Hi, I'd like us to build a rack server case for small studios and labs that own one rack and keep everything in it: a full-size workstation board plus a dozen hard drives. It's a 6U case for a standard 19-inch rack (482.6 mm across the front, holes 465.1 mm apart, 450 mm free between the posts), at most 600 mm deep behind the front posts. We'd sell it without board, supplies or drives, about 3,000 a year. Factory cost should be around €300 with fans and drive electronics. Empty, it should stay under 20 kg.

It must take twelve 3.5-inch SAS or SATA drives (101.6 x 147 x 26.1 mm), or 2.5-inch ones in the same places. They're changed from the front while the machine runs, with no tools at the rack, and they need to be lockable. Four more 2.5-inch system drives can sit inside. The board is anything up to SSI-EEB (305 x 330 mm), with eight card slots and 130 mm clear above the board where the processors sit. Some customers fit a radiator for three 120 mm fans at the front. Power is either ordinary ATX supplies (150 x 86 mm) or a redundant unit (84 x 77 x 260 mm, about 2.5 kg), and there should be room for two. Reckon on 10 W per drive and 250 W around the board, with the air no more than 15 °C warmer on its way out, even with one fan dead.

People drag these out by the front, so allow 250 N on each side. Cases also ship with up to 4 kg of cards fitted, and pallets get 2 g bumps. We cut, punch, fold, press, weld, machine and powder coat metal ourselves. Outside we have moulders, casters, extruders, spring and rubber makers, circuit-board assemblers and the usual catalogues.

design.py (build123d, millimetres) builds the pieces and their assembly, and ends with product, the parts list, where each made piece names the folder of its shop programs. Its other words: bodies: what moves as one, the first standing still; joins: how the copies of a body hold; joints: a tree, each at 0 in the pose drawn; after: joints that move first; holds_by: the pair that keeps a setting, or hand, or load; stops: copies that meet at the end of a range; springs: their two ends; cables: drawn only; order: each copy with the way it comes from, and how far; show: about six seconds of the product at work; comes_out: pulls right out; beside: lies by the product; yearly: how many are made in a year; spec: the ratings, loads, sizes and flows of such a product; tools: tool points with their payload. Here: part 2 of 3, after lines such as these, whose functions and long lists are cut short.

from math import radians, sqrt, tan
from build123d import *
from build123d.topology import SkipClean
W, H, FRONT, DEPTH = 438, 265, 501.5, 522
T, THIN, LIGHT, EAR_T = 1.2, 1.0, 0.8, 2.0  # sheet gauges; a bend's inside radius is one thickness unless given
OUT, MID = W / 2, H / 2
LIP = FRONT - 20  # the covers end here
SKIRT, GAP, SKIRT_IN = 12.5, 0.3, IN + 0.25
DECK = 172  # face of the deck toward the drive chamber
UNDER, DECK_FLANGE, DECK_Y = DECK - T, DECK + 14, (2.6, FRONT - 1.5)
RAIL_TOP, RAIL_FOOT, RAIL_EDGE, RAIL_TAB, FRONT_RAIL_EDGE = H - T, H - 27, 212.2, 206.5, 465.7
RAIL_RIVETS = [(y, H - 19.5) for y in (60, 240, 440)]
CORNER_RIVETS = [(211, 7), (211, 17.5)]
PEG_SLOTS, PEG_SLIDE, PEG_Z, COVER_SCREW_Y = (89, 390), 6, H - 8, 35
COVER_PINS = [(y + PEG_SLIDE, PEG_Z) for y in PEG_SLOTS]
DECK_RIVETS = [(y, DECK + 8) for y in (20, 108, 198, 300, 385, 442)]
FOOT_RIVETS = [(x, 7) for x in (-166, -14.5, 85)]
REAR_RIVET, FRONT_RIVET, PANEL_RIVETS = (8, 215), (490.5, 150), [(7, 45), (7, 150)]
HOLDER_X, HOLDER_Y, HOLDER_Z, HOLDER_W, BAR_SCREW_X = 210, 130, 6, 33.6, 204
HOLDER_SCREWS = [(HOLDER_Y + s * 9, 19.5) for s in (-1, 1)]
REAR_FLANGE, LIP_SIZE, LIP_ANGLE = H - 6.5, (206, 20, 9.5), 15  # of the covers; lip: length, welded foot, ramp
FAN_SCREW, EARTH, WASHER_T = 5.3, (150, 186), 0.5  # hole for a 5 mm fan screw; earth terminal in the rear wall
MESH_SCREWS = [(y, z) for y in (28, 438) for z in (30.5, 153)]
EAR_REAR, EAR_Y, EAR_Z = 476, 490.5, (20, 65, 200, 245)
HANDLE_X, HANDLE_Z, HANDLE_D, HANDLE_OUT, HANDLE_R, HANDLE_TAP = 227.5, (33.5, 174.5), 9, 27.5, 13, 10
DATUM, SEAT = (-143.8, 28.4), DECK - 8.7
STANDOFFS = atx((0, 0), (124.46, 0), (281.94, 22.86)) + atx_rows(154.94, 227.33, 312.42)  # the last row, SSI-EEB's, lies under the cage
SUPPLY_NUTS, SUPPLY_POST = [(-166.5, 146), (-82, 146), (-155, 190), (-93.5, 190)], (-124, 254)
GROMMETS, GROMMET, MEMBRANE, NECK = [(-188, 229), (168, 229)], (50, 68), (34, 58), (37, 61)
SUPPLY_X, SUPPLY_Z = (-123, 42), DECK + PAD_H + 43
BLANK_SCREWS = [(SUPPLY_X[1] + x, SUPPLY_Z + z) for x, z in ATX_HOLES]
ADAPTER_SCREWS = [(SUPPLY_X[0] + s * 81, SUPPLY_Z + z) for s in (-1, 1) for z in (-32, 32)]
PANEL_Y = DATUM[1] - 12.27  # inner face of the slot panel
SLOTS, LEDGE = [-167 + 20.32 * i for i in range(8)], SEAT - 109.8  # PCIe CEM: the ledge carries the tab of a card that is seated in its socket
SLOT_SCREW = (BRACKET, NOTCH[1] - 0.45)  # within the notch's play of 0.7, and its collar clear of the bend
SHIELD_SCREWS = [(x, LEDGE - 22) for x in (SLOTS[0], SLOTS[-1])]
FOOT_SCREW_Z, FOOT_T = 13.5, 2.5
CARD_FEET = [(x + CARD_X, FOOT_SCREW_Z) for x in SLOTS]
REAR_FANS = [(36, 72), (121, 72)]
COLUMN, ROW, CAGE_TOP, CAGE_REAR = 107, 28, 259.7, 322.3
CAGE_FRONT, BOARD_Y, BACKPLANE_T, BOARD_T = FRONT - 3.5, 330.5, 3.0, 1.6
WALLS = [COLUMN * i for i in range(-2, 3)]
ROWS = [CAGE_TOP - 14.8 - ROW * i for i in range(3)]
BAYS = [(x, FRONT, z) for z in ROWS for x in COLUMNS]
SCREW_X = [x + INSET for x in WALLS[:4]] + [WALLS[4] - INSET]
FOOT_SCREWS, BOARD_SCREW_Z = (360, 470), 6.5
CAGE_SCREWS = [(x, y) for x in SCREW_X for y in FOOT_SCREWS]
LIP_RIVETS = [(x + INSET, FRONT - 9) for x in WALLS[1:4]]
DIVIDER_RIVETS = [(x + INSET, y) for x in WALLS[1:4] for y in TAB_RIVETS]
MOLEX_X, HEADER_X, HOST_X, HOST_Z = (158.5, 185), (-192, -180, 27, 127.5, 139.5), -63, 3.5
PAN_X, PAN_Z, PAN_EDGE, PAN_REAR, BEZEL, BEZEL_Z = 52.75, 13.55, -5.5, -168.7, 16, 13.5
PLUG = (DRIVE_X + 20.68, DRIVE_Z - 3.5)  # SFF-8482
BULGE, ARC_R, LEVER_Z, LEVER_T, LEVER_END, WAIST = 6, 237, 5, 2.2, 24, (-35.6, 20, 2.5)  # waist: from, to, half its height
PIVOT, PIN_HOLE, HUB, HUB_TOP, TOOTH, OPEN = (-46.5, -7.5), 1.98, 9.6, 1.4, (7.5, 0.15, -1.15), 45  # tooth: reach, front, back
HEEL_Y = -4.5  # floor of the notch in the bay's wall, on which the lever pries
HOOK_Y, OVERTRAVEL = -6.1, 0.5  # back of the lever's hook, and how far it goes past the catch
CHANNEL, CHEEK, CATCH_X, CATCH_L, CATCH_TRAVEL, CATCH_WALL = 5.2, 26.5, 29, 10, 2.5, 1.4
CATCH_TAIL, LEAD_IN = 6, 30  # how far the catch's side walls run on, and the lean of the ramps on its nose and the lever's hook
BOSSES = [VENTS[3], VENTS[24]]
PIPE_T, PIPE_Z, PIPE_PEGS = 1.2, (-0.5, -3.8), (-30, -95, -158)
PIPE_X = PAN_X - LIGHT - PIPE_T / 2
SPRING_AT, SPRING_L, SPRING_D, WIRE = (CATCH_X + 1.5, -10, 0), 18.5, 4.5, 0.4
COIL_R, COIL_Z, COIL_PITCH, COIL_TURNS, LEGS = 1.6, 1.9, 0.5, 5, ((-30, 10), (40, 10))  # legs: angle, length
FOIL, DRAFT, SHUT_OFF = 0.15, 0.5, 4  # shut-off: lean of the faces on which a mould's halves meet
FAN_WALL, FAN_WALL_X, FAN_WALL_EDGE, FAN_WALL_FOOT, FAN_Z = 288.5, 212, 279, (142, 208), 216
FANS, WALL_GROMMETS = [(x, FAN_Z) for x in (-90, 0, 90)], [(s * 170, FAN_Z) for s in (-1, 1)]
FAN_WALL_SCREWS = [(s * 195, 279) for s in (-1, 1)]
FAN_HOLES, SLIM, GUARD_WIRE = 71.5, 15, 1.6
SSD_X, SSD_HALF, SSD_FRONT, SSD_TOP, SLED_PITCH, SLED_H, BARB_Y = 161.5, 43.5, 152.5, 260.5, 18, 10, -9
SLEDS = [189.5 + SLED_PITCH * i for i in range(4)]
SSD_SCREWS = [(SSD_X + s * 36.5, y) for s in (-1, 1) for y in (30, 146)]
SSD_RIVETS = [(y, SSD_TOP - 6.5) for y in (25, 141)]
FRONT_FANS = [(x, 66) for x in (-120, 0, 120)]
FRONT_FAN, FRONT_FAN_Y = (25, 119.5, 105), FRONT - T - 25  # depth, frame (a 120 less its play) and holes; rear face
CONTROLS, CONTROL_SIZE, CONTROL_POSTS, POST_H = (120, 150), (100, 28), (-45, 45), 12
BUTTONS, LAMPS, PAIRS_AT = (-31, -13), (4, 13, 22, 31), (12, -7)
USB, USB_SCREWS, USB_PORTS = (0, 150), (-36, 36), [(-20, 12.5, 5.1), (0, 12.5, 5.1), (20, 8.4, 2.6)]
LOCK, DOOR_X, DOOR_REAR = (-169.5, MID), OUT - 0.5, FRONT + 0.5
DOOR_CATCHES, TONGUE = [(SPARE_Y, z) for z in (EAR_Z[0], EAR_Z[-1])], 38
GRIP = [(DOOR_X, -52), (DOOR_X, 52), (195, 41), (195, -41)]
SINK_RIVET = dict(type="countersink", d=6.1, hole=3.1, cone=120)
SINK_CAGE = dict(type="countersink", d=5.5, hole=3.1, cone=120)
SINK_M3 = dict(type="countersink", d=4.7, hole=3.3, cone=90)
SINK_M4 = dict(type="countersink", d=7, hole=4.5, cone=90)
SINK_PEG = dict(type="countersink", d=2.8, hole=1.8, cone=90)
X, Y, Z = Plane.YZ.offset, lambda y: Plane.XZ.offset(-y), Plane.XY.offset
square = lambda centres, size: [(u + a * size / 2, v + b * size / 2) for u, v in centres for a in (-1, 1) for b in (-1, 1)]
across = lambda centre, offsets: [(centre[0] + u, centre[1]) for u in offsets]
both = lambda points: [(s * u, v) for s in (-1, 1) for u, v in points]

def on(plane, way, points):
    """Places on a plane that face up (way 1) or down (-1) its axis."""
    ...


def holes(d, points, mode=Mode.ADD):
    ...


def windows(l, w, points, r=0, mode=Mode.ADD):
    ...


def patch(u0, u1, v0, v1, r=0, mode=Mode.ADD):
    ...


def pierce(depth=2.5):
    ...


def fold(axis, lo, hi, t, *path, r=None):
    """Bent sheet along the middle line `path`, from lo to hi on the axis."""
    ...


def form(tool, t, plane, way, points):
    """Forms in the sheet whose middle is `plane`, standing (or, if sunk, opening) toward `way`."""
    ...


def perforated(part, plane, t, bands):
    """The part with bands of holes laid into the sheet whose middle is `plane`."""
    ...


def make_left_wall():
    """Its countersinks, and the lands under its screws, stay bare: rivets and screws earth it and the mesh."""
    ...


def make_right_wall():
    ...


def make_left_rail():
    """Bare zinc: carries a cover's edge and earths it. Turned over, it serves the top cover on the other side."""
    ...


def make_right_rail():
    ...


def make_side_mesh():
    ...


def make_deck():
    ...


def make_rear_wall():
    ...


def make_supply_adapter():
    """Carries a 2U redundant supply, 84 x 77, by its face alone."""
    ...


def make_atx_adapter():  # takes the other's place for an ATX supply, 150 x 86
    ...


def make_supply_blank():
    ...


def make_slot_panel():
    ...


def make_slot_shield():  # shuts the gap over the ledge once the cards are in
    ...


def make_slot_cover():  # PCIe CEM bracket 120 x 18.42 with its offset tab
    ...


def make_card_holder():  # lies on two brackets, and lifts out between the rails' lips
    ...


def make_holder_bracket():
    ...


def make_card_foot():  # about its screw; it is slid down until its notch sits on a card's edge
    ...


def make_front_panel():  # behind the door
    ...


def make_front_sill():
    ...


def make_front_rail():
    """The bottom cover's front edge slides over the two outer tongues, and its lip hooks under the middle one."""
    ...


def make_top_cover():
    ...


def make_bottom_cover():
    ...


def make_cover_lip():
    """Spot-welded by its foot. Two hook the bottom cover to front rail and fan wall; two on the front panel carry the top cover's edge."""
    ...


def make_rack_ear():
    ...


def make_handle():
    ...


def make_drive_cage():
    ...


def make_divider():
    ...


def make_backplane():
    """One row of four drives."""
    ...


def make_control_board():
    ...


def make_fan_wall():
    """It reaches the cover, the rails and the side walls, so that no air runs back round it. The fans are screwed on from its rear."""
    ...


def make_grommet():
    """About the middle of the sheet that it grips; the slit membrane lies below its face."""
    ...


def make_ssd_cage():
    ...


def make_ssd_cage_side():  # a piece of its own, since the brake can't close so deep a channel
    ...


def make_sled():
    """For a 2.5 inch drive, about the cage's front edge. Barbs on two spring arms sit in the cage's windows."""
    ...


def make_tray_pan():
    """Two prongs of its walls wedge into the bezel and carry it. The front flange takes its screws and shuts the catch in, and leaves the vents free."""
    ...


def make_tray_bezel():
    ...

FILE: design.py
def make_lever():
    """Its tooth draws the tray home; its heel meets the notch in the bay's wall at OPEN degrees and pries from there on, clear of the next tray."""
    px, py = PIVOT
    arc = lambda x, back=0: (x, BULGE - back - ARC_R + sqrt(ARC_R ** 2 - x * x))
    heel = lambda x: tuple(Vector(px, py) + Vector(x - px, HEEL_Y - py).rotate(Axis.Z, -OPEN))[:2]
    tip, root, bevel, end = heel(-0.3 - COLUMN / 2), heel(1.7 - COLUMN / 2), px + 2.5, LEVER_END
    with BuildPart() as p:
        with BuildSketch(Z(HUB_TOP)) as face:
            with BuildLine():
                Polyline(arc(bevel), tip, root)
                ThreePointArc(root, arc(0, LEVER_T), arc(end - 2, LEVER_T))
                Polyline(arc(end - 2, LEVER_T), (end - 2, HOOK_Y), (end + 2 - 1.4 * tan(radians(LEAD_IN)), HOOK_Y), (end + 2, HOOK_Y + 1.4),
                         (end + 2, -4.2), (end, -4.2), arc(end))
                ThreePointArc(arc(end), arc(0), arc(bevel))
            make_face()
        extrude(face.sketch, LEVER_Z - HUB_TOP, dir=(0, 0, 1), taper=DRAFT)
        extrude(face.sketch, LEVER_Z + HUB_TOP, dir=(0, 0, -1), taper=DRAFT)
        with BuildSketch(Z(HUB_TOP)):  # hub, tooth and web
            holes(HUB, [PIVOT])
            with Locations(PIVOT):
                Polygon((0, TOOTH[1]), (-TOOTH[0], TOOTH[1]), (-TOOTH[0], TOOTH[2]), (-2.4, -4.1), align=None)
            patch(px - 0.9, px + 2.1, py, 0.2)
        extrude(amount=LEVER_Z + HUB_TOP, dir=(0, 0, -1), taper=DRAFT)
        with BuildSketch(Y(0)):  # a waist lets air into the bezel's channel
            for s in (-1, 1):
                patch(*WAIST[:2], s * WAIST[2], s * 2 * LEVER_Z, 1.5)
        pierce(2 * BULGE)
        with BuildSketch(Z(HUB_TOP)):  # rib
            Polygon((px, py - 3.5), (px + 14, py), (end - 1, -1), (end - 1, 3.5), arc(0, 1.5), arc(-25, 1.5), (px, 0), align=None)
        extrude(amount=1.6, dir=(0, 0, -1))
        with BuildSketch():
            holes(2.2, [PIVOT])
        pierce(LEVER_Z)
    return p.part


def catch_gap():
    """The room between the catch's tails and behind its rib; its sides lean, since steel meets steel there."""
    z = CHANNEL - 0.15 - CATCH_WALL
    with BuildPart() as p:
        with BuildSketch(X(CATCH_X + CATCH_L)):
            patch(-BEZEL, 4, -z, z)
        extrude(amount=CATCH_TAIL, taper=-SHUT_OFF)
    return p.part


def make_catch():
    """A hollow slider with a hollow and a rib for the fingertip; the ramp of its nose lets the lever snap shut."""
    x, z, rear, front, nose = CATCH_X + CATCH_L, CHANNEL - 0.15, 0.15 - BEZEL, -1.15, LEVER_END + 0.3
    with BuildPart() as p:
        with BuildSketch(X(x + CATCH_TAIL)):
            patch(rear, front, -z, z)
        extrude(amount=-CATCH_L - CATCH_TAIL, taper=DRAFT)
        add(catch_gap(), mode=Mode.SUBTRACT)  # leaves two tails, which keep it from cocking under the finger
        with BuildSketch(X(x)):
            patch(front - 1, 0.3, -3.5, 3.5)
        extrude(amount=-CATCH_L, taper=DRAFT)
        with BuildSketch(X(x)):
            patch(front, 3.3, -3.5, 3.5)
        extrude(amount=-2, taper=DRAFT)
        with BuildSketch(X(x)):
            patch(rear + CATCH_WALL, front - CATCH_WALL, CATCH_WALL - z, z - CATCH_WALL)
            patch(front - CATCH_WALL, -1.1, -2.1, 2.1)
        extrude(amount=SPRING_AT[0] - x, taper=DRAFT, mode=Mode.SUBTRACT)
        with BuildSketch(X(SPRING_AT[0])):
            holes(3.2, [SPRING_AT[1:]])
        extrude(amount=3)
        with BuildSketch():
            Polygon((CATCH_X, -4.1), (CATCH_X, -1.3), (nose + 2.2 * tan(radians(LEAD_IN)), -1.35), (nose, -3.55), (nose, -4.05), align=None)
        extrude(amount=3.5, both=True)
    return p.part


def make_light_pipe(staked=True):
    """Two bars, from the backplane's lamps to the bezel; the pegs on its three ties are heat-staked flush into the pan's wall."""
    middle, neck, head = sum(PIPE_Z) / 2, SINK_PEG["hole"] / 2 - 0.01, SINK_PEG["d"] / 2 - 0.01
    peg = turned((0, 0), (neck, 0), (neck, LIGHT - head + neck), (head, LIGHT), (0, LIGHT))
    if not staked:
        peg = Solid.make_cylinder(0.8, peg.volume / Circle(0.8).area)
    with BuildPart() as p:
        with BuildSketch(X(PIPE_X - PIPE_T / 2)):
            for z in PIPE_Z:
                patch(PAN_REAR + 0.1, 0.4, z - 1.05, z + 1.05)
            windows(4, 2, [(y, middle) for y in PIPE_PEGS])
        extrude(amount=PIPE_T)
        add([place * peg for place in on(X(PIPE_X + PIPE_T / 2), 1, [(y, middle) for y in PIPE_PEGS])])
    return p.part


def make_earthing_spring():
    (x, z), y = BOSSES[1], -BEZEL - LIGHT - FOIL / 2
    with BuildPart() as p:
        fold(Z, z - 2.8, z + 2.8, FOIL, (x - 3.5, y), (PAN_X - 1.2, y), (PAN_X + 0.215, -8.5), (PAN_X - 0.7, -5.5), r=0.9)
        with BuildSketch(Y(y)):
            holes(2.4, [(x, z)])
        pierce(1)
    return p.part


def leg(i):
    """Root and tip of one leg of the lever's spring, about the pivot. Each sits in a corner: 0 of the bezel's post and channel, 1 of the lever's back and rib."""
    (angle, length), side = LEGS[i], 2 * i - 1
    z = COIL_Z + (1 - i) * COIL_PITCH * (COIL_TURNS + (180 + LEGS[0][0] - LEGS[1][0]) / 360)
    return [Vector(x, side * COIL_R, z).rotate(Axis.Z, angle) for x in (0, length)]


def make_lever_spring():
    with BuildPart() as p:
        with BuildSketch(Z(COIL_Z - WIRE / 2 - 0.02)):
            Circle(COIL_R + WIRE / 2 + 0.02)
            Circle(COIL_R - WIRE / 2 - 0.02, mode=Mode.SUBTRACT)
        extrude(amount=leg(0)[0].Z - COIL_Z + WIRE + 0.04)
        for root, tip in map(leg, (0, 1)):
            with BuildSketch(Plane(root, z_dir=tip - root)):
                Circle(WIRE / 2)
            extrude(amount=(tip - root).length)
    return p.part


def make_catch_spring():
    return turned((SPRING_D / 2 - WIRE, 0), (SPRING_D / 2, 0), (SPRING_D / 2, SPRING_L), (SPRING_D / 2 - WIRE, SPRING_L))


# ---- Door

def triangles(columns=40, rows=47, width=8.2, side=10, size=0.64):
    """The door's lattice in bands of four columns; it is left whole round the lock and at its mirror place."""
    bands = []
    for i in range(columns):
        u = (i - (columns - 1) / 2) * width
        if i % 4 == 0:
            bands.append([[(u + a * width, v) for a, v in ((-0.5, 8), (3.5, 8), (3.5, H - 8), (-0.5, H - 8))]])
        for j in range(rows):
            v, s = (j - (rows - 1) / 2) * side / 2, (-1) ** (i + j)
            if abs(u) < 139 or abs(v) > 14 + (abs(u) - 139) * side / 2 / width:
                base = u - s * (width / 2 - 1)
                bands[-1].append([(base, MID + v - size * side / 2), (base + s * size * width, MID + v), (base, MID + v + size * side / 2)])
    return bands


def make_door():
    """Its two pins go into one ear; it swings shut until the dimples on two spring tongues snap into the other, beside the lock."""
    x, y, z = DOOR_X - T / 2, DEPTH - T / 2, 0.5 + T / 2
    with BuildPart() as p:
        fold(X, 1.5 * T - x, x - 1.5 * T, T, (DOOR_REAR, z), (y, z), (y, H - z), (DOOR_REAR, H - z))
        fold(Z, z + 3, H - z - 3, T, (-x, DOOR_REAR), (-x, y), (x, y), (x, DOOR_REAR))
        with BuildSketch(Y(DEPTH)):
            with Locations((0, MID)):
                Polygon(*GRIP, align=None)
            offset(amount=0.2, kind=Kind.INTERSECTION)
            patch(x - 1.5 * T - 1, OUT, MID - 52.5, MID + 52.5)
            mirror(about=Plane.YZ)
            with BuildSketch(mode=Mode.PRIVATE) as hole:
                Circle(6.1)
                Rectangle(10.7, 13, mode=Mode.INTERSECT)
            with Locations(LOCK):
                add(hole.sketch)
        extrude(amount=DEPTH - FRONT, mode=Mode.SUBTRACT)
        with BuildSketch(X(-x)):  # slits free the tongues
            windows(2, 2 * TONGUE, [(u + 5.5, v) for u, v in DOOR_CATCHES])
        with BuildSketch(X(x)):
            holes(4.5, DOOR_CATCHES)
        pierce(1)
        form(dict(type="emboss", d=3.1, h=1.7), T, X(-x), -1, DOOR_CATCHES)
    return perforated(p.part, Y(y), T, triangles())


def make_door_grip():
    wall, depth, flange = 1.8, 16, 1.6
    with BuildPart() as p:
        with BuildSketch(Y(DEPTH)) as mouth:
            Polygon(*GRIP, align=None)
        extrude(amount=depth, taper=2)
        fillet(p.edges().group_by(Axis.Y)[0], 1.5 * wall)
        with BuildSketch(Y(DEPTH - T)):  # flange behind the door's face
            patch(GRIP[2][0] - 6, DOOR_X - 3, -57, 57, 2)
        extrude(amount=flange)
        fillet(p.edges(Select.NEW).group_by(Axis.Y)[0], wall / 2)
        with BuildSketch(Y(DEPTH)):
            add(mouth.sketch_local)
            offset(amount=-wall, kind=Kind.INTERSECTION)
        extrude(amount=depth - wall, taper=2, mode=Mode.SUBTRACT)
        fillet(p.edges(Select.LAST).filter_by(lambda e: e.center().Y < DEPTH - T), wall / 2)
    return p.part


# ---- Bought parts

def turned(*profile):
    with BuildPart() as p:
        with BuildSketch(Plane.XZ):
            Polygon(*profile, align=None)
        revolve()
    return p.part


def make_screw(d, length, head, high, sunk=False):
    """Pan head on z = 0, or countersunk head below it; with a cross recess."""
    crown = [(d / 2, (d - head) / 2), (head / 2, 0), (0, 0)] if sunk else [(d / 2, 0), (head / 2, 0), (head / 2, 0.45 * high), (0.29 * head, high), (0, high)]
    with BuildPart() as p:
        add(turned((0, -length), (0.38 * d, -length), (d / 2, 0.12 * d - length), *crown))
        with BuildSketch(Z(high)):
            Rectangle(0.45 * head, 0.12 * head)
            Rectangle(0.12 * head, 0.45 * head)
        extrude(amount=-0.2 * head, mode=Mode.SUBTRACT)
    return p.part


def make_rivet(sink, grip):
    """Countersunk hollow rivet as set: its head flush below z = 0, its tail rolled over."""
    r = sink["d"] / 2
    tail = [(x, -grip - z) for x, z in ((1.5, 0), (2.8, 0), (2.6, 0.6), (2, 0.9), (1.3, 0.7), (0.8, 0))]
    return turned((0.8, 0), (r, 0), (1.5, (1.5 - r) * tan(radians(30))), *tail)

def make_pin(d):
    """Self-clinching pin, 4 long; its head lies flush under z = 0 in a hole 0.5 wider than the pin."""
    r = d / 2
    return turned((0, 0), (r + 0.27, 0), (r + 0.27, -1), (r, -1), (r, -3.6), (r - 0.4, -4), (0, -4))


def make_standoff(length):
    return turned((1.5, 0), (2.1, 0), (2.1, length), (1.5, length))


def make_board_standoff():
    """Its shank is clinched in the deck; its face, 6.5 across, carries the earth pad round an ATX hole of 3.96."""
    return turned((1.5, 0), (2.1, 0), (2.1, T), (3.25, T), (3.25, DECK - SEAT), (1.5, DECK - SEAT))


def make_lamp():
    return turned((0, 0), (2.4, 0), (2.4, POST_H - 4), (1.5, POST_H - 4), (1.5, POST_H - 0.8), (0.7, POST_H + 0.2), (0, POST_H + 0.2))


def make_fan(depth, size=80, pitch=FAN_HOLES):
    """Square frame; the air leaves at z = 0."""
    corners, r = square([(0, 0)], pitch), size / 2
    with BuildPart() as p:
        with BuildSketch(Z(0), Z(depth - 3)):
            RectangleRounded(size, size, 4)
        extrude(amount=3)
        with BuildSketch():
            Circle(r - 0.4)
            holes(7.5, corners)
        extrude(amount=depth)
        with BuildSketch():
            Circle(r - 2)
            holes(4.3, corners)
        extrude(amount=depth, mode=Mode.SUBTRACT)
        with BuildSketch():
            Circle(16)
            with PolarLocations(r / 2 + 7, 4, 45):
                Rectangle(r - 16, 2.5)
        extrude(amount=2)
        Cylinder(4, depth - 4, align=(None, None, Align.MIN))
    return p.part


def make_rotor(depth, size=80):
    with BuildPart() as p:
        add(turned((4.05, 2.1), (16, 2.1), (16, depth - 1), (0, depth - 1), (0, depth - 3.9), (4.05, depth - 3.9)))
        with BuildPart(mode=Mode.PRIVATE) as blade:
            with BuildSketch(X(14)):
                Polygon((-7, 3), (-5.5, 3), (7, depth - 2), (5.5, depth - 2), align=None)
            extrude(amount=size / 2 - 17.5)
        with PolarLocations(0, 7):
            add(blade.part)
    return p.part


def make_guard():
    r, corner = GUARD_WIRE / 2, FAN_HOLES / sqrt(2)
    with BuildPart() as p:
        with BuildSketch():
            with PolarLocations(corner, 4, 45):
                Circle(4.1)
            with PolarLocations(corner / 2 + 3, 4, 45):
                Rectangle(corner - 10, GUARD_WIRE)
            holes(FAN_SCREW, square([(0, 0)], FAN_HOLES), Mode.SUBTRACT)
        extrude(amount=GUARD_WIRE)
        with BuildSketch(Plane.XZ):
            with Locations(*[(radius, 2.6 * r) for radius in (10, 17, 24, 31, 38)]):
                RegularPolygon(r, 6)
        revolve()
    return p.part


def make_socket(size, mouth, depth):
    """A connector's housing on z = 0, with its mouth."""
    with BuildPart() as p:
        Box(*size, align=(Align.CENTER, Align.CENTER, Align.MIN))
        with BuildSketch(Z(size[2])):
            Rectangle(*mouth)
        extrude(amount=-depth, mode=Mode.SUBTRACT)
    return p.part

def make_drive_socket():
    with BuildPart() as p:
        add(make_socket((36.5, 4.6, 8.2), (34, 1.5), 5))
        with BuildSketch():  # guide posts
            windows(3, 4.6, both([(19.7, 0)]))
        extrude(amount=10.5)
        chamfer(p.edges().group_by(Axis.Z)[-1], 1.2)
    return p.part


def header_pins(size):
    windows(size, size, [(2.54 * (i - 1.5), 0) for i in range(4)])


def make_fan_header():
    with BuildPart() as p:
        with BuildSketch():
            Rectangle(10.2, 5)
        extrude(amount=3)
        with BuildSketch():
            header_pins(0.64)
        extrude(amount=11)
    return p.part


def make_fan_plug():
    with BuildPart() as p:
        with BuildSketch(Z(3)):
            Rectangle(10.6, 5)
        extrude(amount=13)
        with BuildSketch():
            header_pins(0.61)
        extrude(amount=11.5, mode=Mode.SUBTRACT)
    return p.part


def make_usb_lead():
    with BuildPart() as p:
        with BuildSketch():
            RectangleRounded(82, 12, 3)
            holes(3, [(x, 0) for x in USB_SCREWS], Mode.SUBTRACT)
        extrude(amount=-22)
        with BuildSketch():
            for x, l, w in USB_PORTS:
                windows(l, w, [(x, 0)], 0.5)
        extrude(amount=-9, mode=Mode.SUBTRACT)
    return p.part


def make_lock():
    """Barrel of the cam lock, about the door's face."""
    with BuildPart() as p:
        add(turned((4.5, -14.8), (6, -14.8), (6, 0), (8, 0), (7, 2), (4.5, 2)))
        with BuildSketch():
            windows(4, 14, both([(7.25, 0)]))
        extrude(amount=-15, mode=Mode.SUBTRACT)
    return p.part


def make_lock_plug():
    with BuildPart() as p:
        add(turned((0, -15), (4.45, -15), (4.45, 2), (0, 2)))
        with Locations((0, 0, -15)):
            Box(4, 4, 3.8)
            Cylinder(1.5, 8, mode=Mode.SUBTRACT)
        with Locations((0, 0, 2)):
            Box(1.4, 6, 18, mode=Mode.SUBTRACT)
    return p.part


def make_lock_nut():
    with BuildPart() as p:
        with BuildSketch():
            RegularPolygon(9, 6, major_radius=False)
            Circle(6, mode=Mode.SUBTRACT)
        extrude(amount=6)
    return p.part


def make_lock_cam():
    with BuildPart() as p:
        with BuildSketch(Z(-15)):
            Circle(6.5)
            patch(-21.5, 0, -4, 4, 2)
            Rectangle(4.05, 4.05, mode=Mode.SUBTRACT)
        extrude(amount=-2)
    return p.part


def make_switch():
    return make_socket((12, 12, 4), (4, 4), 3)


def make_button():
    return turned((0, 1.5), (1.95, 1.5), (1.95, 6), (5, 6), (5, POST_H + 1), (4.5, POST_H + 1.5), (0, POST_H + 1.5))


# ---- Places
TURNED = Pos(0, 0, H) * Rot(0, 180, 0)  # from the drive side to the mainboard side
FORWARD, BACKWARD = Rot(-90, 0, 0), Rot(90, 0, 0)  # a part's z toward the front, or the rear
COVER_X = 600
COVER_PLACE = Pos(COVER_X, 0, SKIRT - H)
DOOR_PLACE = Pos(COVER_X, 200, SKIRT - 0.2 - DOOR_REAR) * Rot(0, 0, 180) * BACKWARD
LOCK_PLACE = DOOR_PLACE * Pos(LOCK[0], DEPTH, LOCK[1]) * FORWARD
BOARD_BACK, CONTROL_Y = BOARD_Y - BACKPLANE_T, FRONT - POST_H
PLUGGED = [(HEADER_X[1], ROWS[0]), (HEADER_X[2], ROWS[2]), (HEADER_X[4], ROWS[0])]
# Leads for the mainboard reach its furthest headers; they and their plugs lie on the top cover, the front ones in a loop
FAN_LEADS, FAN_LEAD_X = [(y, T + 2.5) for y in (65, 85)], -170
LEAD_ROOTS = [(USB[0] + x, FRONT - T - 22, USB[1]) for x in (-15, 20)]
FRONT_LEADS, FRONT_LEAD_Y, LOOP_Y = [(x, T + 3) for x in (-105, -140)], 440, 240
FRONT_FAN_LEADS = [(-165, -200, 180), (-45, -80, 225), (165, 200, 180)]  # x at the fan, x at the plug, and the y where the lead turns back
FRONT_PLUGS = [(x, T + 2.5) for _, x, _ in FRONT_FAN_LEADS]
PAIR_ROOTS = [(CONTROLS[0] + PAIRS_AT[0] + 2.54 * i, CONTROL_Y - BOARD_T, CONTROLS[1] + PAIRS_AT[1]) for i in range(6)]
PAIR_LEADS = [(70 - 7 * i, T + 1.25) for i in range(6)]
HOOKS = [Pos(0, edge - (t + 0.1) / tan(radians(LIP_ANGLE)), RAIL_TOP) for edge, t in ((FRONT_RAIL_EDGE, THIN), (FAN_WALL_EDGE, T))]
LEDGES = [Pos(s * (LIP_SIZE[0] / 2 + 1), LIP - 8.5, T) * Rot(180, 0, 0) for s in (-1, 1)]
sides = lambda x, points: on(X(-x), -1, points) + on(X(x), 1, points)
in_rows = lambda xs, dz=0: [(x, z + dz) for z in ROWS for x in xs]
in_bays = lambda *places: [Pos(bay) * place for bay in BAYS for place in places or [Location()]]
copies = lambda piece, places: [place * piece for place in places]

if __name__ == "__main__":
    rivet, cage_rivet = make_rivet(SINK_RIVET, 2 * T), make_rivet(SINK_CAGE, 2 * THIN)
    m3, sunk_m3, grommet = make_screw(3, 4, 5.6, 2.4), make_screw(3, 5, SINK_M3["d"], 0, True), make_grommet()
    rails, ears = RAIL_RIVETS + [(y, H - z) for y, z in RAIL_RIVETS], [(EAR_Y, z) for z in EAR_Z]
    m4, m3_long, slim_screw = make_screw(4, 6, 7.6, 2.2), make_screw(3, 6, 5.6, 2.4), make_screw(5, 8, 7.5, 1.8)
    holder_face = HOLDER_Y + HOLDER_W / 2 + T / 2
    assembly = Compound(children=[
        Location() * make_deck(),  # Deck-1
        Location() * make_left_wall(),  # Left wall-1
        Location() * make_right_wall(),  # Right wall-1
        *copies(make_left_rail(), [Location(), TURNED]),  # Left rail
        *copies(make_right_rail(), [Location(), TURNED]),  # Right rail
        *copies(make_side_mesh(), [Pos(-OUT - LIGHT, 0, 0), Pos(OUT, 0, 0)]),  # Side mesh
        Location() * make_rear_wall(),  # Rear wall-1
        Location() * make_supply_adapter(),  # Supply adapter-1
        Location() * make_supply_blank(),  # Supply blank-1
        Location() * make_slot_panel(),  # Slot panel-1
        *copies(make_slot_cover(), [Pos(x, 0, 0) for x in SLOTS]),  # Slot cover
        Location() * make_slot_shield(),  # Slot shield-1
        Location() * make_card_holder(),  # Card holder-1
        *copies(make_holder_bracket(), [Pos(0, HOLDER_Y, 0) * Rot(0, 0, a) for a in (180, 0)]),  # Holder bracket
        *copies(make_card_foot(), [Pos(x, holder_face, z) for x, z in CARD_FEET]),  # Card foot
        Location() * make_front_panel(),  # Front panel-1
        Location() * make_front_sill(),  # Front sill-1
        Location() * make_front_rail(),  # Front rail-1
        TURNED * make_top_cover(),  # Top cover-1
        *copies(make_rack_ear(), [TURNED, Location()]),  # Rack ear
        *copies(make_handle(), [Pos(s * HANDLE_X, DEPTH, 0) for s in (-1, 1)]),  # Handle
        Location() * make_drive_cage(),  # Drive cage-1
        *copies(make_divider(), [Pos(x, 0, 0) for x in WALLS[1:4]]),  # Divider
        *copies(make_backplane(), [Pos(0, BOARD_BACK, z) * FORWARD for z in ROWS]),  # Backplane
        *copies(make_drive_socket(), in_bays(Pos(PLUG[0], BOARD_Y - FRONT, PLUG[1]) * FORWARD)),  # Drive socket
        *copies(make_socket((23.4, 8.4, 13), (21.2, 6.2), 11), on(Y(BOARD_BACK), -1, in_rows(MOLEX_X))),  # Power socket
        *copies(make_socket((11, 12, 16.5), (9, 10), 9), on(X(HOST_X + 8.25), -1, in_rows([BOARD_BACK - 5.5], HOST_Z))),  # Host socket
        *copies(make_fan_header(), on(Y(BOARD_BACK), -1, in_rows(HEADER_X))),  # Fan header
        *copies(make_fan_plug(), on(Y(BOARD_BACK), -1, PLUGGED) + on(X(FAN_LEAD_X - 16), 1, FAN_LEADS) + on(Y(FRONT_LEAD_Y + 16), -1, FRONT_PLUGS)),  # Fan plug
        *copies(make_socket((22, 6, 14), (20, 4), 6), on(Y(FRONT_LEAD_Y), 1, FRONT_LEADS)),  # Mainboard plug
        *copies(make_socket((5, 2.5, 14), (3.6, 1), 6), on(Y(FRONT_LEAD_Y), 1, PAIR_LEADS)),  # Panel plug
        Location() * make_fan_wall(),  # Fan wall-1
        *copies(grommet, on(Z(DECK - T / 2), 1, GROMMETS) + on(Y(FAN_WALL - T / 2), 1, WALL_GROMMETS)),  # Grommet
        *copies(make_fan(SLIM), on(Y(FAN_WALL), 1, FANS)),  # Drive fan
        *copies(make_rotor(SLIM), on(Y(FAN_WALL), 1, FANS)),  # Drive fan rotor
        *copies(make_guard(), on(Y(FAN_WALL + SLIM), 1, FANS)),  # Finger guard
        *copies(make_fan(25), on(Y(PANEL_Y), 1, REAR_FANS)),  # Rear fan
        *copies(make_rotor(25), on(Y(PANEL_Y), 1, REAR_FANS)),  # Rear fan rotor
        *copies(make_fan(*FRONT_FAN), on(Y(FRONT_FAN_Y), 1, FRONT_FANS)),  # Front fan
        *copies(make_rotor(*FRONT_FAN[:2]), on(Y(FRONT_FAN_Y), 1, FRONT_FANS)),  # Front fan rotor
        Pos(SSD_X, 0, 0) * make_ssd_cage(),  # SSD cage-1
        Pos(SSD_X, 0, 0) * make_ssd_cage_side(),  # SSD cage side-1
        *copies(make_sled(), [Pos(SSD_X, SSD_FRONT, z) for z in SLEDS]),  # Sled
        *copies(make_tray_pan(), in_bays()),  # Tray pan
        *copies(make_tray_bezel(), in_bays()),  # Tray bezel
        *copies(make_lever(), in_bays()),  # Lever
        *copies(make_catch(), in_bays()),  # Catch
        *copies(make_light_pipe(), in_bays()),  # Light pipe
        *copies(make_earthing_spring(), in_bays()),  # Earthing spring
        *copies(make_lever_spring(), in_bays(Pos(PIVOT))),  # Lever spring
        *copies(make_catch_spring(), in_bays(Pos(SPRING_AT) * Rot(0, 90, 0))),  # Catch spring
        *copies(turned((0.7, 0), (0.9, 0), (1, 0.4), (1, 25.6), (0.9, 26), (0.7, 26)), in_bays(Pos(*PIVOT, -13))),  # Pivot pin
        *copies(make_screw(2.2, 6.5, 4.2, 1.8), in_bays(*[Pos(0, -FOIL * i, 0) * p for i, p in enumerate(on(Y(-BEZEL - LIGHT), -1, BOSSES))])),  # Bezel screw
        Pos(CONTROLS[0], CONTROL_Y - BOARD_T, CONTROLS[1]) * FORWARD * make_control_board(),  # Control board-1
        *copies(make_switch(), on(Y(CONTROL_Y), 1, across(CONTROLS, BUTTONS))),  # Switch
        *copies(make_button(), on(Y(CONTROL_Y), 1, across(CONTROLS, BUTTONS))),  # Button
        *copies(make_lamp(), on(Y(CONTROL_Y), 1, across(CONTROLS, LAMPS))),  # Lamp
        Pos(USB[0], FRONT - T, USB[1]) * FORWARD * make_usb_lead(),  # USB ports-1
        *copies(make_board_standoff(), on(Z(DECK), -1, STANDOFFS)),  # Board standoff
        *copies(make_standoff(POST_H), on(Y(FRONT), -1, across(CONTROLS, CONTROL_POSTS))),  # Control standoff
        Pos(*SUPPLY_POST, UNDER) * make_standoff(6),  # Supply standoff-1
        *copies(turned((1.5, -0.9), (2.1, -0.9), (2.1, 0), (3.15, 0), (3.15, 1.5), (1.5, 1.5)), on(Z(DECK), 1, SUPPLY_NUTS)),  # Clinch nut
        *copies(rivet, sides(OUT, rails)),  # Rail rivet
        *copies(rivet, sides(OUT, DECK_RIVETS + PANEL_RIVETS + [REAR_RIVET, FRONT_RIVET])),  # Wall rivet
        *copies(rivet, on(Z(RAIL_TOP), 1, both(CORNER_RIVETS))),  # Corner rivet
        *copies(rivet, on(Z(UNDER - T), -1, FOOT_RIVETS)),  # Foot rivet
        *copies(cage_rivet, on(Z(CAGE_TOP - THIN), -1, DIVIDER_RIVETS + LIP_RIVETS) + on(X(SSD_X + SSD_HALF + THIN), 1, SSD_RIVETS)),  # Cage rivet
        *copies(m3, on(Z(UNDER), -1, CAGE_SCREWS + SSD_SCREWS + FAN_WALL_SCREWS)),  # Deck screw
        *copies(m3_long, on(Y(BOARD_BACK), -1, in_rows(SCREW_X, BOARD_SCREW_Z))),  # Backplane screw
        *copies(m3, on(Y(-EAR_T), -1, ADAPTER_SCREWS) + on(Y(0), -1, BLANK_SCREWS)),  # Rear screw
        *copies(m3, on(Z(LEDGE - LIGHT), -1, [(x + SLOT_SCREW[0], SLOT_SCREW[1]) for x in SLOTS])),  # Slot screw
        *copies(m3, on(Y(PANEL_Y - T - LIGHT), -1, SHIELD_SCREWS)),  # Shield screw
        *copies(m3, on(Z(HOLDER_Z - T / 2), -1, both([(BAR_SCREW_X, HOLDER_Y)]))),  # Bar screw
        *copies(m3_long, on(Y(holder_face + FOOT_T), 1, CARD_FEET)),  # Foot screw
        *copies(m3, sides(OUT + LIGHT, MESH_SCREWS)),  # Mesh screw
        *copies(m3_long, on(Y(CONTROL_Y - BOARD_T), -1, across(CONTROLS, CONTROL_POSTS)) + on(Y(FRONT), 1, across(USB, USB_SCREWS))),  # Control screw
        *copies(sunk_m3, sides(OUT, HOLDER_SCREWS)),  # Holder screw
        *copies(sunk_m3, sides(SKIRT_IN + T, [(COVER_SCREW_Y, H - PEG_Z)]) + on(Z(0), -1, [(COVER_X + u, LIP + 20) for u in (-8, 8)])),  # Cover screw
        *copies(turned((2.15, 0), (4, 0), (4, WASHER_T), (2.15, WASHER_T)), sides(OUT + EAR_T, ears) + on(Y(0), -1, [EARTH])),  # Toothed washer
        *copies(m4, sides(OUT + EAR_T + WASHER_T, ears)),  # Ear screw
        on(Y(-WASHER_T), -1, [EARTH])[0] * m4,  # Earth screw-1
        *copies(make_screw(4, 10, SINK_M4["d"], 0, True), on(Y(DEPTH - EAR_T), -1, both([(HANDLE_X, z) for z in HANDLE_Z]))),  # Handle screw
        *copies(slim_screw, on(Y(FAN_WALL + SLIM + GUARD_WIRE), 1, square(FANS, FAN_HOLES))),  # Guard screw
        *copies(slim_screw, on(Y(FAN_WALL - T), -1, square(FANS, FAN_HOLES))),  # Drive fan screw
        *copies(make_screw(5, 10, 7.5, 1.8), on(Y(PANEL_Y - T), -1, square(REAR_FANS, FAN_HOLES)) + on(Y(FRONT), 1, square(FRONT_FANS, FRONT_FAN[2]))),  # Fan screw
        COVER_PLACE * make_bottom_cover(),  # Bottom cover-1
        *copies(make_cover_lip(), LEDGES + [COVER_PLACE * place for place in HOOKS]),  # Cover lip

        Pos(COVER_X - 120, LIP + 50, 0) * FORWARD * Pos(-SUPPLY_X[0], 0, -SUPPLY_Z) * make_atx_adapter(),  # ATX adapter-1
        *copies(make_pin(3), [place * pin for place, t in ((TURNED, T), (COVER_PLACE, THIN)) for pin in sides(SKIRT_IN + t, COVER_PINS)]),  # Cover pin
        *copies(make_pin(4), [DOOR_PLACE * pin for pin in on(X(DOOR_X - T), -1, DOOR_CATCHES)]),  # Door pin
        DOOR_PLACE * make_door(),  # Door-1
        *copies(make_door_grip(), [DOOR_PLACE * Pos(0, 0, MID) * Rot(0, a, 0) for a in (0, 180)]),  # Door grip
        LOCK_PLACE * make_lock(),  # Lock-1
        LOCK_PLACE * make_lock_plug(),  # Lock plug-1
        LOCK_PLACE * Pos(0, 0, -T - 6) * make_lock_nut(),  # Lock nut-1
        LOCK_PLACE * make_lock_cam(),  # Lock cam-1
        LOCK_PLACE * on(Z(-17), -1, [(0, 0)])[0] * m3,  # Cam screw-1
    ])

# ---- Product
ZINC, BLACK, PLASTIC = "zinc steel", "#3a3b3e paint", "#232325 plastic"
UP, DOWN, AHEAD, BACK, LEFT, RIGHT = (0, 0, 1), (0, 0, -1), (0, 1, 0), (0, -1, 0), (-1, 0, 0), (1, 0, 0)
TRAYS = range(1, 13)
made = lambda material, finish, *names, **more: {n: dict(folder=n.lower().replace(" ", "_"), material=material, finish=finish, **more) for n in names}
bought = lambda what, *names, **more: {n: dict(bought=what, **more) for n in names}
thread = lambda d, pitch, z0, z1, male=True, x=0, y=0: {"male": male, "d": d, "pitch": pitch, "from": [x, y, z0], "to": [x, y, z1]}
named = lambda piece, first, last=None: [f"{piece}-{i}" for i in range(first, (last or first) + 1)]
put = lambda names, way, travel=20: {"put": names, "from": way, "travel": travel}
pair = lambda piece, n: [put(named(piece, 1, n), LEFT), put(named(piece, n + 1, 2 * n), RIGHT)]
group = lambda name, first, *steps: {"group": name, "steps": [{"put": first}, *steps]}
at = lambda i, *point: list(Vector(BAYS[i - 1]) + Vector(*point))
latch_wall = lambda i: f"Divider-{(i - 1) % 4}" if (i - 1) % 4 else "Drive cage-1"
stop_wall = lambda i: latch_wall(i + 1)
lead = lambda *points, d=3: {"d": d, "finish": "black rubber", "through": [["case", p, way] for p, way in points]}

def tray_group(i):
    # both springs go in squeezed and open into their seats
    return group(f"tray {i}", [f"Tray bezel-{i}"], put([f"Lever-{i}"], AHEAD), put([f"Lever spring-{i}"], LEFT), put([f"Pivot pin-{i}"], UP, 30),
                 {"put": [f"Catch-{i}"], "path": [[CATCH_TRAVEL - 0.2, 0, 0], [0, -25, 0]]}, put([f"Catch spring-{i}"], BACK),
                 group(f"pan {i}", [f"Tray pan-{i}"], {"put": [f"Light pipe-{i}"], "path": [[-1.5, 0, 0], [0, 0, -20]]}),
                 put([f"@pan {i}"], BACK), put([f"Earthing spring-{i}"], BACK, 15), put(named("Bezel screw", 2 * i - 1, 2 * i), BACK, 10))


def board_steps(i):
    return [group(f"backplane {i}", [f"Backplane-{i}"], put(named("Drive socket", 4 * i - 3, 4 * i), AHEAD),
                  put(named("Power socket", 2 * i - 1, 2 * i) + named("Host socket", i) + named("Fan header", 5 * i - 4, 5 * i), BACK)),
            {"put": [f"@backplane {i}"], "path": [[0, -2.5, 0], [0, 0, -100]]}]


product = {
    "name": "6U rackmount chassis with twelve hot-swap bays",
    "yearly": 3000,
    "pieces": {
        **made("galvanised steel DX51D", ZINC, "Deck", "Left rail", "Right rail", "Rear wall", "Supply adapter", "Supply blank", "Slot panel", "Slot cover",
               "Card holder", "Front rail", "Drive cage", "Divider", "Fan wall", "SSD cage", "SSD cage side", "Tray pan",
               "ATX adapter", "Slot shield", "Holder bracket"),
        **made("steel DC01", BLACK, "Left wall", "Right wall", "Side mesh", "Front panel", "Front sill", "Top cover", "Bottom cover", "Cover lip", "Rack ear"),
        **made("mild steel S235", BLACK, "Handle"),
        **made("aluminium 5052-H32", BLACK, "Door"),
        **made("PC-ABS V0", PLASTIC, "Tray bezel", "Lever", "Catch", "Sled", "Door grip", "Card foot"),
        **made("PC", "clear", "Light pipe", set=True),
        **made("rubber EPDM", "black rubber", "Grommet"),
        **made("stainless spring steel 301", "stainless steel", "Earthing spring", flexible=True),
        **made("spring steel", "steel", "Lever spring", flexible=True),
        **made("spring steel", "steel", "Catch spring"),
        **made("FR4", "green", "Backplane", "Control board"),
        **bought("SAS SFF-8482 29-pin vertical socket", "Drive socket", finish="black plastic", material="PBT-GF30 V0", grams=3),
        **bought("4-pin peripheral power socket, vertical", "Power socket", finish="grey plastic", material="PA6 V0", grams=3),
        **bought("SFF-8643 mini SAS HD right-angle socket", "Host socket", finish="black plastic", material="PBT-GF30 V0", grams=3),
        **bought("4-pin fan header", "Fan header", finish="tin", material="brass C260", grams=0.5),
        **bought("4-pin fan plug", "Fan plug", finish="black plastic", material="PA6 V0", grams=1),
        **bought("plug for a mainboard's USB header, on its lead", "Mainboard plug", finish="black plastic", material="PA6 V0", grams=3),
        **bought("2-pin plug at 2.54 for a mainboard's F_PANEL or SSI header, on its lead", "Panel plug", finish="black plastic", material="PA6 V0", grams=0.5),
        **bought("LED 3 on a spacer 7 long", "Lamp", finish="clear", material="PC", grams=0.3),
        **bought("fan 80 x 15 12 V 3 W 35 CFM 50 Pa", "Drive fan", "Drive fan rotor", finish="black plastic", material="PBT-GF30 V0", grams=30),
        **bought("fan 80 x 25 12 V 3 W 45 CFM 60 Pa", "Rear fan", "Rear fan rotor", finish="black plastic", material="PBT-GF30 V0", grams=40),
        **bought("fan 120 x 25 12 V 3 W 70 CFM 35 Pa", "Front fan", "Front fan rotor", finish="black plastic", material="PBT-GF30 V0", grams=100),
        **bought("wire finger guard for an 80 fan", "Finger guard", finish="blackened steel", material="mild steel S235"),
        **bought("tact switch 12 x 12 with round cap, 24 V 50 mA", "Switch", "Button", finish="black plastic", material="PA6 V0", grams=1),
        **bought("front USB unit, two A and one C, 5 Gb/s, panel mount", "USB ports", finish="black plastic", material="PVC", grams=90,
                 threads=[thread(3, 0.5, 0, -8, False, x) for x in USB_SCREWS]),
        **bought("cam lock M12, quarter turn", "Lock", finish="chrome", material="zinc", threads=[thread(12, 1, -T, -14)]),
        **bought("cam lock M12, quarter turn", "Lock plug", finish="chrome", material="zinc", threads=[thread(3, 0.5, -16.9, -11, False)]),
        **bought("straight cam 21 for a cam lock", "Lock cam", finish=ZINC, material="steel DC01"),
        **bought("ISO4035 M12x1", "Lock nut"),
        **bought("self-clinching mainboard standoff M3, 6.5 across, 7.5 high", "Board standoff", finish=ZINC, material="free-cutting steel 11SMnPb30",
                 threads=[thread(3, 0.5, 0, DECK - SEAT, False)]),
        **bought("STANDOFF M3x12", "Control standoff"),
        **bought("STANDOFF M3x6", "Supply standoff"),
        **bought("CLINCH M3", "Clinch nut"),
        **bought("self-clinching pin 3 x 4", "Cover pin", finish="blackened steel", material="steel C10C"),
        **bought("self-clinching pin 4 x 4", "Door pin", finish="blackened steel", material="steel C10C"),
        **bought("ISO 8751 light coiled spring pin 2 x 26", "Pivot pin", finish="steel", material="spring steel"),
        **bought("TAPPING 2.2x6.5", "Bezel screw"),
        **bought("ISO7045 M3x4", "Deck screw", "Rear screw", "Slot screw", "Shield screw", "Bar screw", "Cam screw"),
        **bought("ISO7045 M3x4", "Mesh screw", finish="blackened steel"),
        **bought("ISO7045 M3x6", "Control screw", "Backplane screw", "Foot screw"),
        **bought("ISO7380 M4x6", "Ear screw", finish="blackened steel"),
        **bought("ISO7380 M4x6", "Earth screw", finish=ZINC),
        **bought("toothed washer DIN 6797 A 4.3", "Toothed washer", finish=ZINC, material="spring steel"),
        **bought("self-tapping fan screw 5 x 8", "Guard screw", "Drive fan screw", finish=ZINC, material="steel C10C", threads=[thread(5, -1.6, 0, -8)]),
        **bought("countersunk small-head screw M3 x 5", "Holder screw", "Cover screw", finish="blackened steel", material="steel C10C",
                 threads=[thread(3, 0.5, -0.9, -5)]),
        **bought("countersunk small-head screw M4 x 10", "Handle screw", finish="blackened steel", material="steel C10C", threads=[thread(4, 0.7, -1.5, -10)]),
        **bought("self-tapping fan screw 5 x 10", "Fan screw", finish=ZINC, material="steel C10C", threads=[thread(5, -1.6, 0, -10)]),
        **bought("countersunk blind rivet 3, grip 2.4", "Wall rivet", "Corner rivet", finish=ZINC, material="steel C10C", set=True),
        **bought("countersunk tubular rivet 3, grip 2.4", "Rail rivet", "Foot rivet", finish=ZINC, material="steel C10C", set=True),  # low tails: cage and supplies lie close behind
        **bought("countersunk tubular rivet 3, grip 2", "Cage rivet", finish=ZINC, material="steel C10C", set=True),
    },
    "bodies": {
        "case": ["Deck-1"],
        **{f"tray {i}": [f"{n}-{i}" for n in ("Tray pan", "Tray bezel", "Light pipe", "Earthing spring", "Pivot pin", "Lever spring", "Catch spring")]
           + named("Bezel screw", 2 * i - 1, 2 * i) for i in TRAYS},
        **{f"{n.lower()} {i}": [f"{n}-{i}"]
           for n, count in (("Lever", 12), ("Catch", 12), ("Drive fan rotor", 3), ("Rear fan rotor", 2), ("Front fan rotor", 3), ("Button", 2)) for i in range(1, count + 1)},
        "lock cam": ["Lock plug-1", "Lock cam-1", "Cam screw-1"],
    },
    "joins": [
        # standoffs, nuts, cover pins and door pins are clinched: the sheet flows into a groove under each head
        *[[n, "Deck-1", "press"] for n in named("Board standoff", 1, 12) + named("Clinch nut", 1, 4) + ["Supply standoff-1"]],
        *[[n, "Front panel-1", "press"] for n in named("Control standoff", 1, 2)],
        *[[n, "Top cover-1" if i < 4 else "Bottom cover-1", "press"] for i, n in enumerate(named("Cover pin", 1, 8))],
        *[[n, "Door-1", "press"] for n in named("Door pin", 1, 2)],
        *[[f"{n}-{i}", f"{m}-{i}", how] for n, m, how in (("Pivot pin", "Tray bezel", "press"), ("Light pipe", "Tray pan", "stake")) for i in TRAYS],
        *[[f"{n}-{i + 1}", f"Backplane-{i // each + 1}", "solder"]
          for n, each in (("Drive socket", 4), ("Power socket", 2), ("Host socket", 1), ("Fan header", 5)) for i in range(3 * each)],
        *[[f"Fan plug-{i + 1}", f"Fan header-{n}", "press"] for i, n in enumerate((2, 13, 5))],  # spring contacts, pulled off by hand
        *[[n, "Control board-1", "solder"] for n in named("Switch", 1, 2) + named("Lamp", 1, 4)],
        *[[n, "Front panel-1" if i < 2 else "Bottom cover-1", "weld"] for i, n in enumerate(named("Cover lip", 1, 4))],  # five spot welds each, before the coat
        *[[n, wall, "snap"] for n in named("Sled", 1, 4) for wall in ("SSD cage-1", "SSD cage side-1")],  # pinched, a sled slides out forward
        *[[n, "Door-1", "glue"] for n in named("Door grip", 1, 2)],
        ["Door-1", "Bottom cover-1", "rests"],  # only while both are off: in use it hangs in the ears, and the cam locks it
    ],
    "joints": [
        # the lever works the first 2.8 of a tray's travel: its tooth draws the tray in, and from OPEN to its stop at 67 degrees its heel pries it out
        *[joint for i in TRAYS for joint in (
            {"name": f"tray {i}", "type": "slide", "on": "case", "moves": f"tray {i}", "at": at(i, 0, 0, 0), "axis": AHEAD, "range": [0, 175],
             "comes_out": True, "after": {f"catch {i}": CATCH_TRAVEL, f"lever {i}": OPEN}},
            {"name": f"lever {i}", "type": "hinge", "on": f"tray {i}", "moves": f"lever {i}", "at": at(i, *PIVOT), "axis": UP, "range": [0, OPEN],
             "after": {f"catch {i}": CATCH_TRAVEL}, "holds_by": [f"Catch-{i}", f"Lever-{i}"]},
            {"name": f"catch {i}", "type": "slide", "on": f"tray {i}", "moves": f"catch {i}", "at": at(i, *SPRING_AT), "axis": RIGHT, "range": [0, CATCH_TRAVEL]})],
        *[{"name": f"{n} fan {i}", "type": "hinge", "on": "case", "moves": f"{n} fan rotor {i}", "at": [x, y, z], "axis": AHEAD}
          for n, y, places in (("drive", FAN_WALL + 5, FANS), ("rear", PANEL_Y + 5, REAR_FANS), ("front", FRONT_FAN_Y + 5, FRONT_FANS)) for i, (x, z) in enumerate(places, 1)],
        *[{"name": f"button {i}", "type": "slide", "on": "case", "moves": f"button {i}", "at": [CONTROLS[0] + x, CONTROL_Y + 3, CONTROLS[1]], "axis": BACK, "range": [0, 0.3]}
          for i, x in enumerate(BUTTONS, 1)],
        {"name": "lock", "type": "hinge", "on": "case", "moves": "lock cam", "at": list(LOCK_PLACE.position), "axis": UP, "range": [0, 90],
         "holds_by": ["Lock-1", "Lock plug-1"]},
    ],
    "stops": [stop for i in TRAYS for stop in (
        {"joint": f"tray {i}", "at": 0, "between": [f"Tray bezel-{i}", stop_wall(i)]},
        {"joint": f"lever {i}", "at": OPEN, "between": [f"Lever-{i}", latch_wall(i)]},
        *[{"joint": f"catch {i}", "at": x, "between": [f"Catch-{i}", f"Tray bezel-{i}"]} for x in (0, CATCH_TRAVEL)])],
    "springs": [spring for i in TRAYS for spring in (
        {"copy": f"Catch spring-{i}", "from": [f"catch {i}", at(i, *SPRING_AT)], "to": [f"tray {i}", at(i, SPRING_AT[0] + SPRING_L, *SPRING_AT[1:])]},
        {"copy": f"Lever spring-{i}", "from": [f"tray {i}", at(i, *(leg(0)[1] + PIVOT))], "to": [f"lever {i}", at(i, *(leg(1)[1] + PIVOT))]})],
    "cables": [
        lead(([-129.5, 293, 250], LEFT), ([-145, 296, 251], LEFT), ([-168, 292.5, 252], LEFT), ([PLUGGED[0][0], BOARD_BACK - 16, PLUGGED[0][1]], AHEAD)),
        lead(([39.5, 295, 250], RIGHT), ([45, 300, 238], DOWN), ([PLUGGED[1][0], BOARD_BACK - 16, PLUGGED[1][1]], AHEAD)),
        lead(([129.5, 297, 250], RIGHT), ([141, 292.5, 251], RIGHT), ([152, 301, 250], AHEAD), ([PLUGGED[2][0], BOARD_BACK - 16, PLUGGED[2][1]], AHEAD)),
        *[lead(([x + 30, PANEL_Y + 23.5, fan_z - 39.5], DOWN), ([x - 10, y, z], LEFT), ([FAN_LEAD_X, y, z], LEFT))
          for (y, z), (x, fan_z) in zip(FAN_LEADS, REAR_FANS)],
        *[lead(([x, FRONT_FAN_Y, 16], BACK), ([x, 430, T + 2.5], BACK), ([x, y, T + 2.5], BACK),
               ([(x + end) / 2, y - abs(x - end) / 2, T + 2.5], LEFT if end < x else RIGHT),
               ([end, y, T + 2.5], AHEAD), ([end, FRONT_LEAD_Y, T + 2.5], AHEAD))
          for x, end, y in FRONT_FAN_LEADS],
        *[lead((root, BACK), ([root[0], 425, 80], DOWN), ([root[0], 380, z], BACK), ([root[0], LOOP_Y, z], BACK),
               ([(root[0] + x) / 2, LOOP_Y - (root[0] - x) / 2, z], LEFT), ([x, LOOP_Y, z], AHEAD), ([x, FRONT_LEAD_Y, z], AHEAD), d=d)
          for d, roots, ends in ((3, LEAD_ROOTS, FRONT_LEADS), (1.8, PAIR_ROOTS, PAIR_LEADS)) for root, (x, z) in zip(roots, ends)],
    ],
    "order": [
        # plugs and fans come joined by their leads, and the plugs for the mainboard hang on theirs
        {"put": ["Deck-1"]},
        put(named("Board standoff", 1, 12), DOWN), put(named("Clinch nut", 1, 4) + ["Supply standoff-1"] + named("Grommet", 1, 2), UP),
        group("cage", ["Drive cage-1"], put(named("Divider", 1, 3), DOWN, 100), put(["Front rail-1"], UP), put(named("Cage rivet", 1, 9), DOWN),
              *[step for i in (1, 2, 3) for step in board_steps(i)], put(named("Backplane screw", 1, 15), BACK)),
        put(["@cage"], UP, 100),
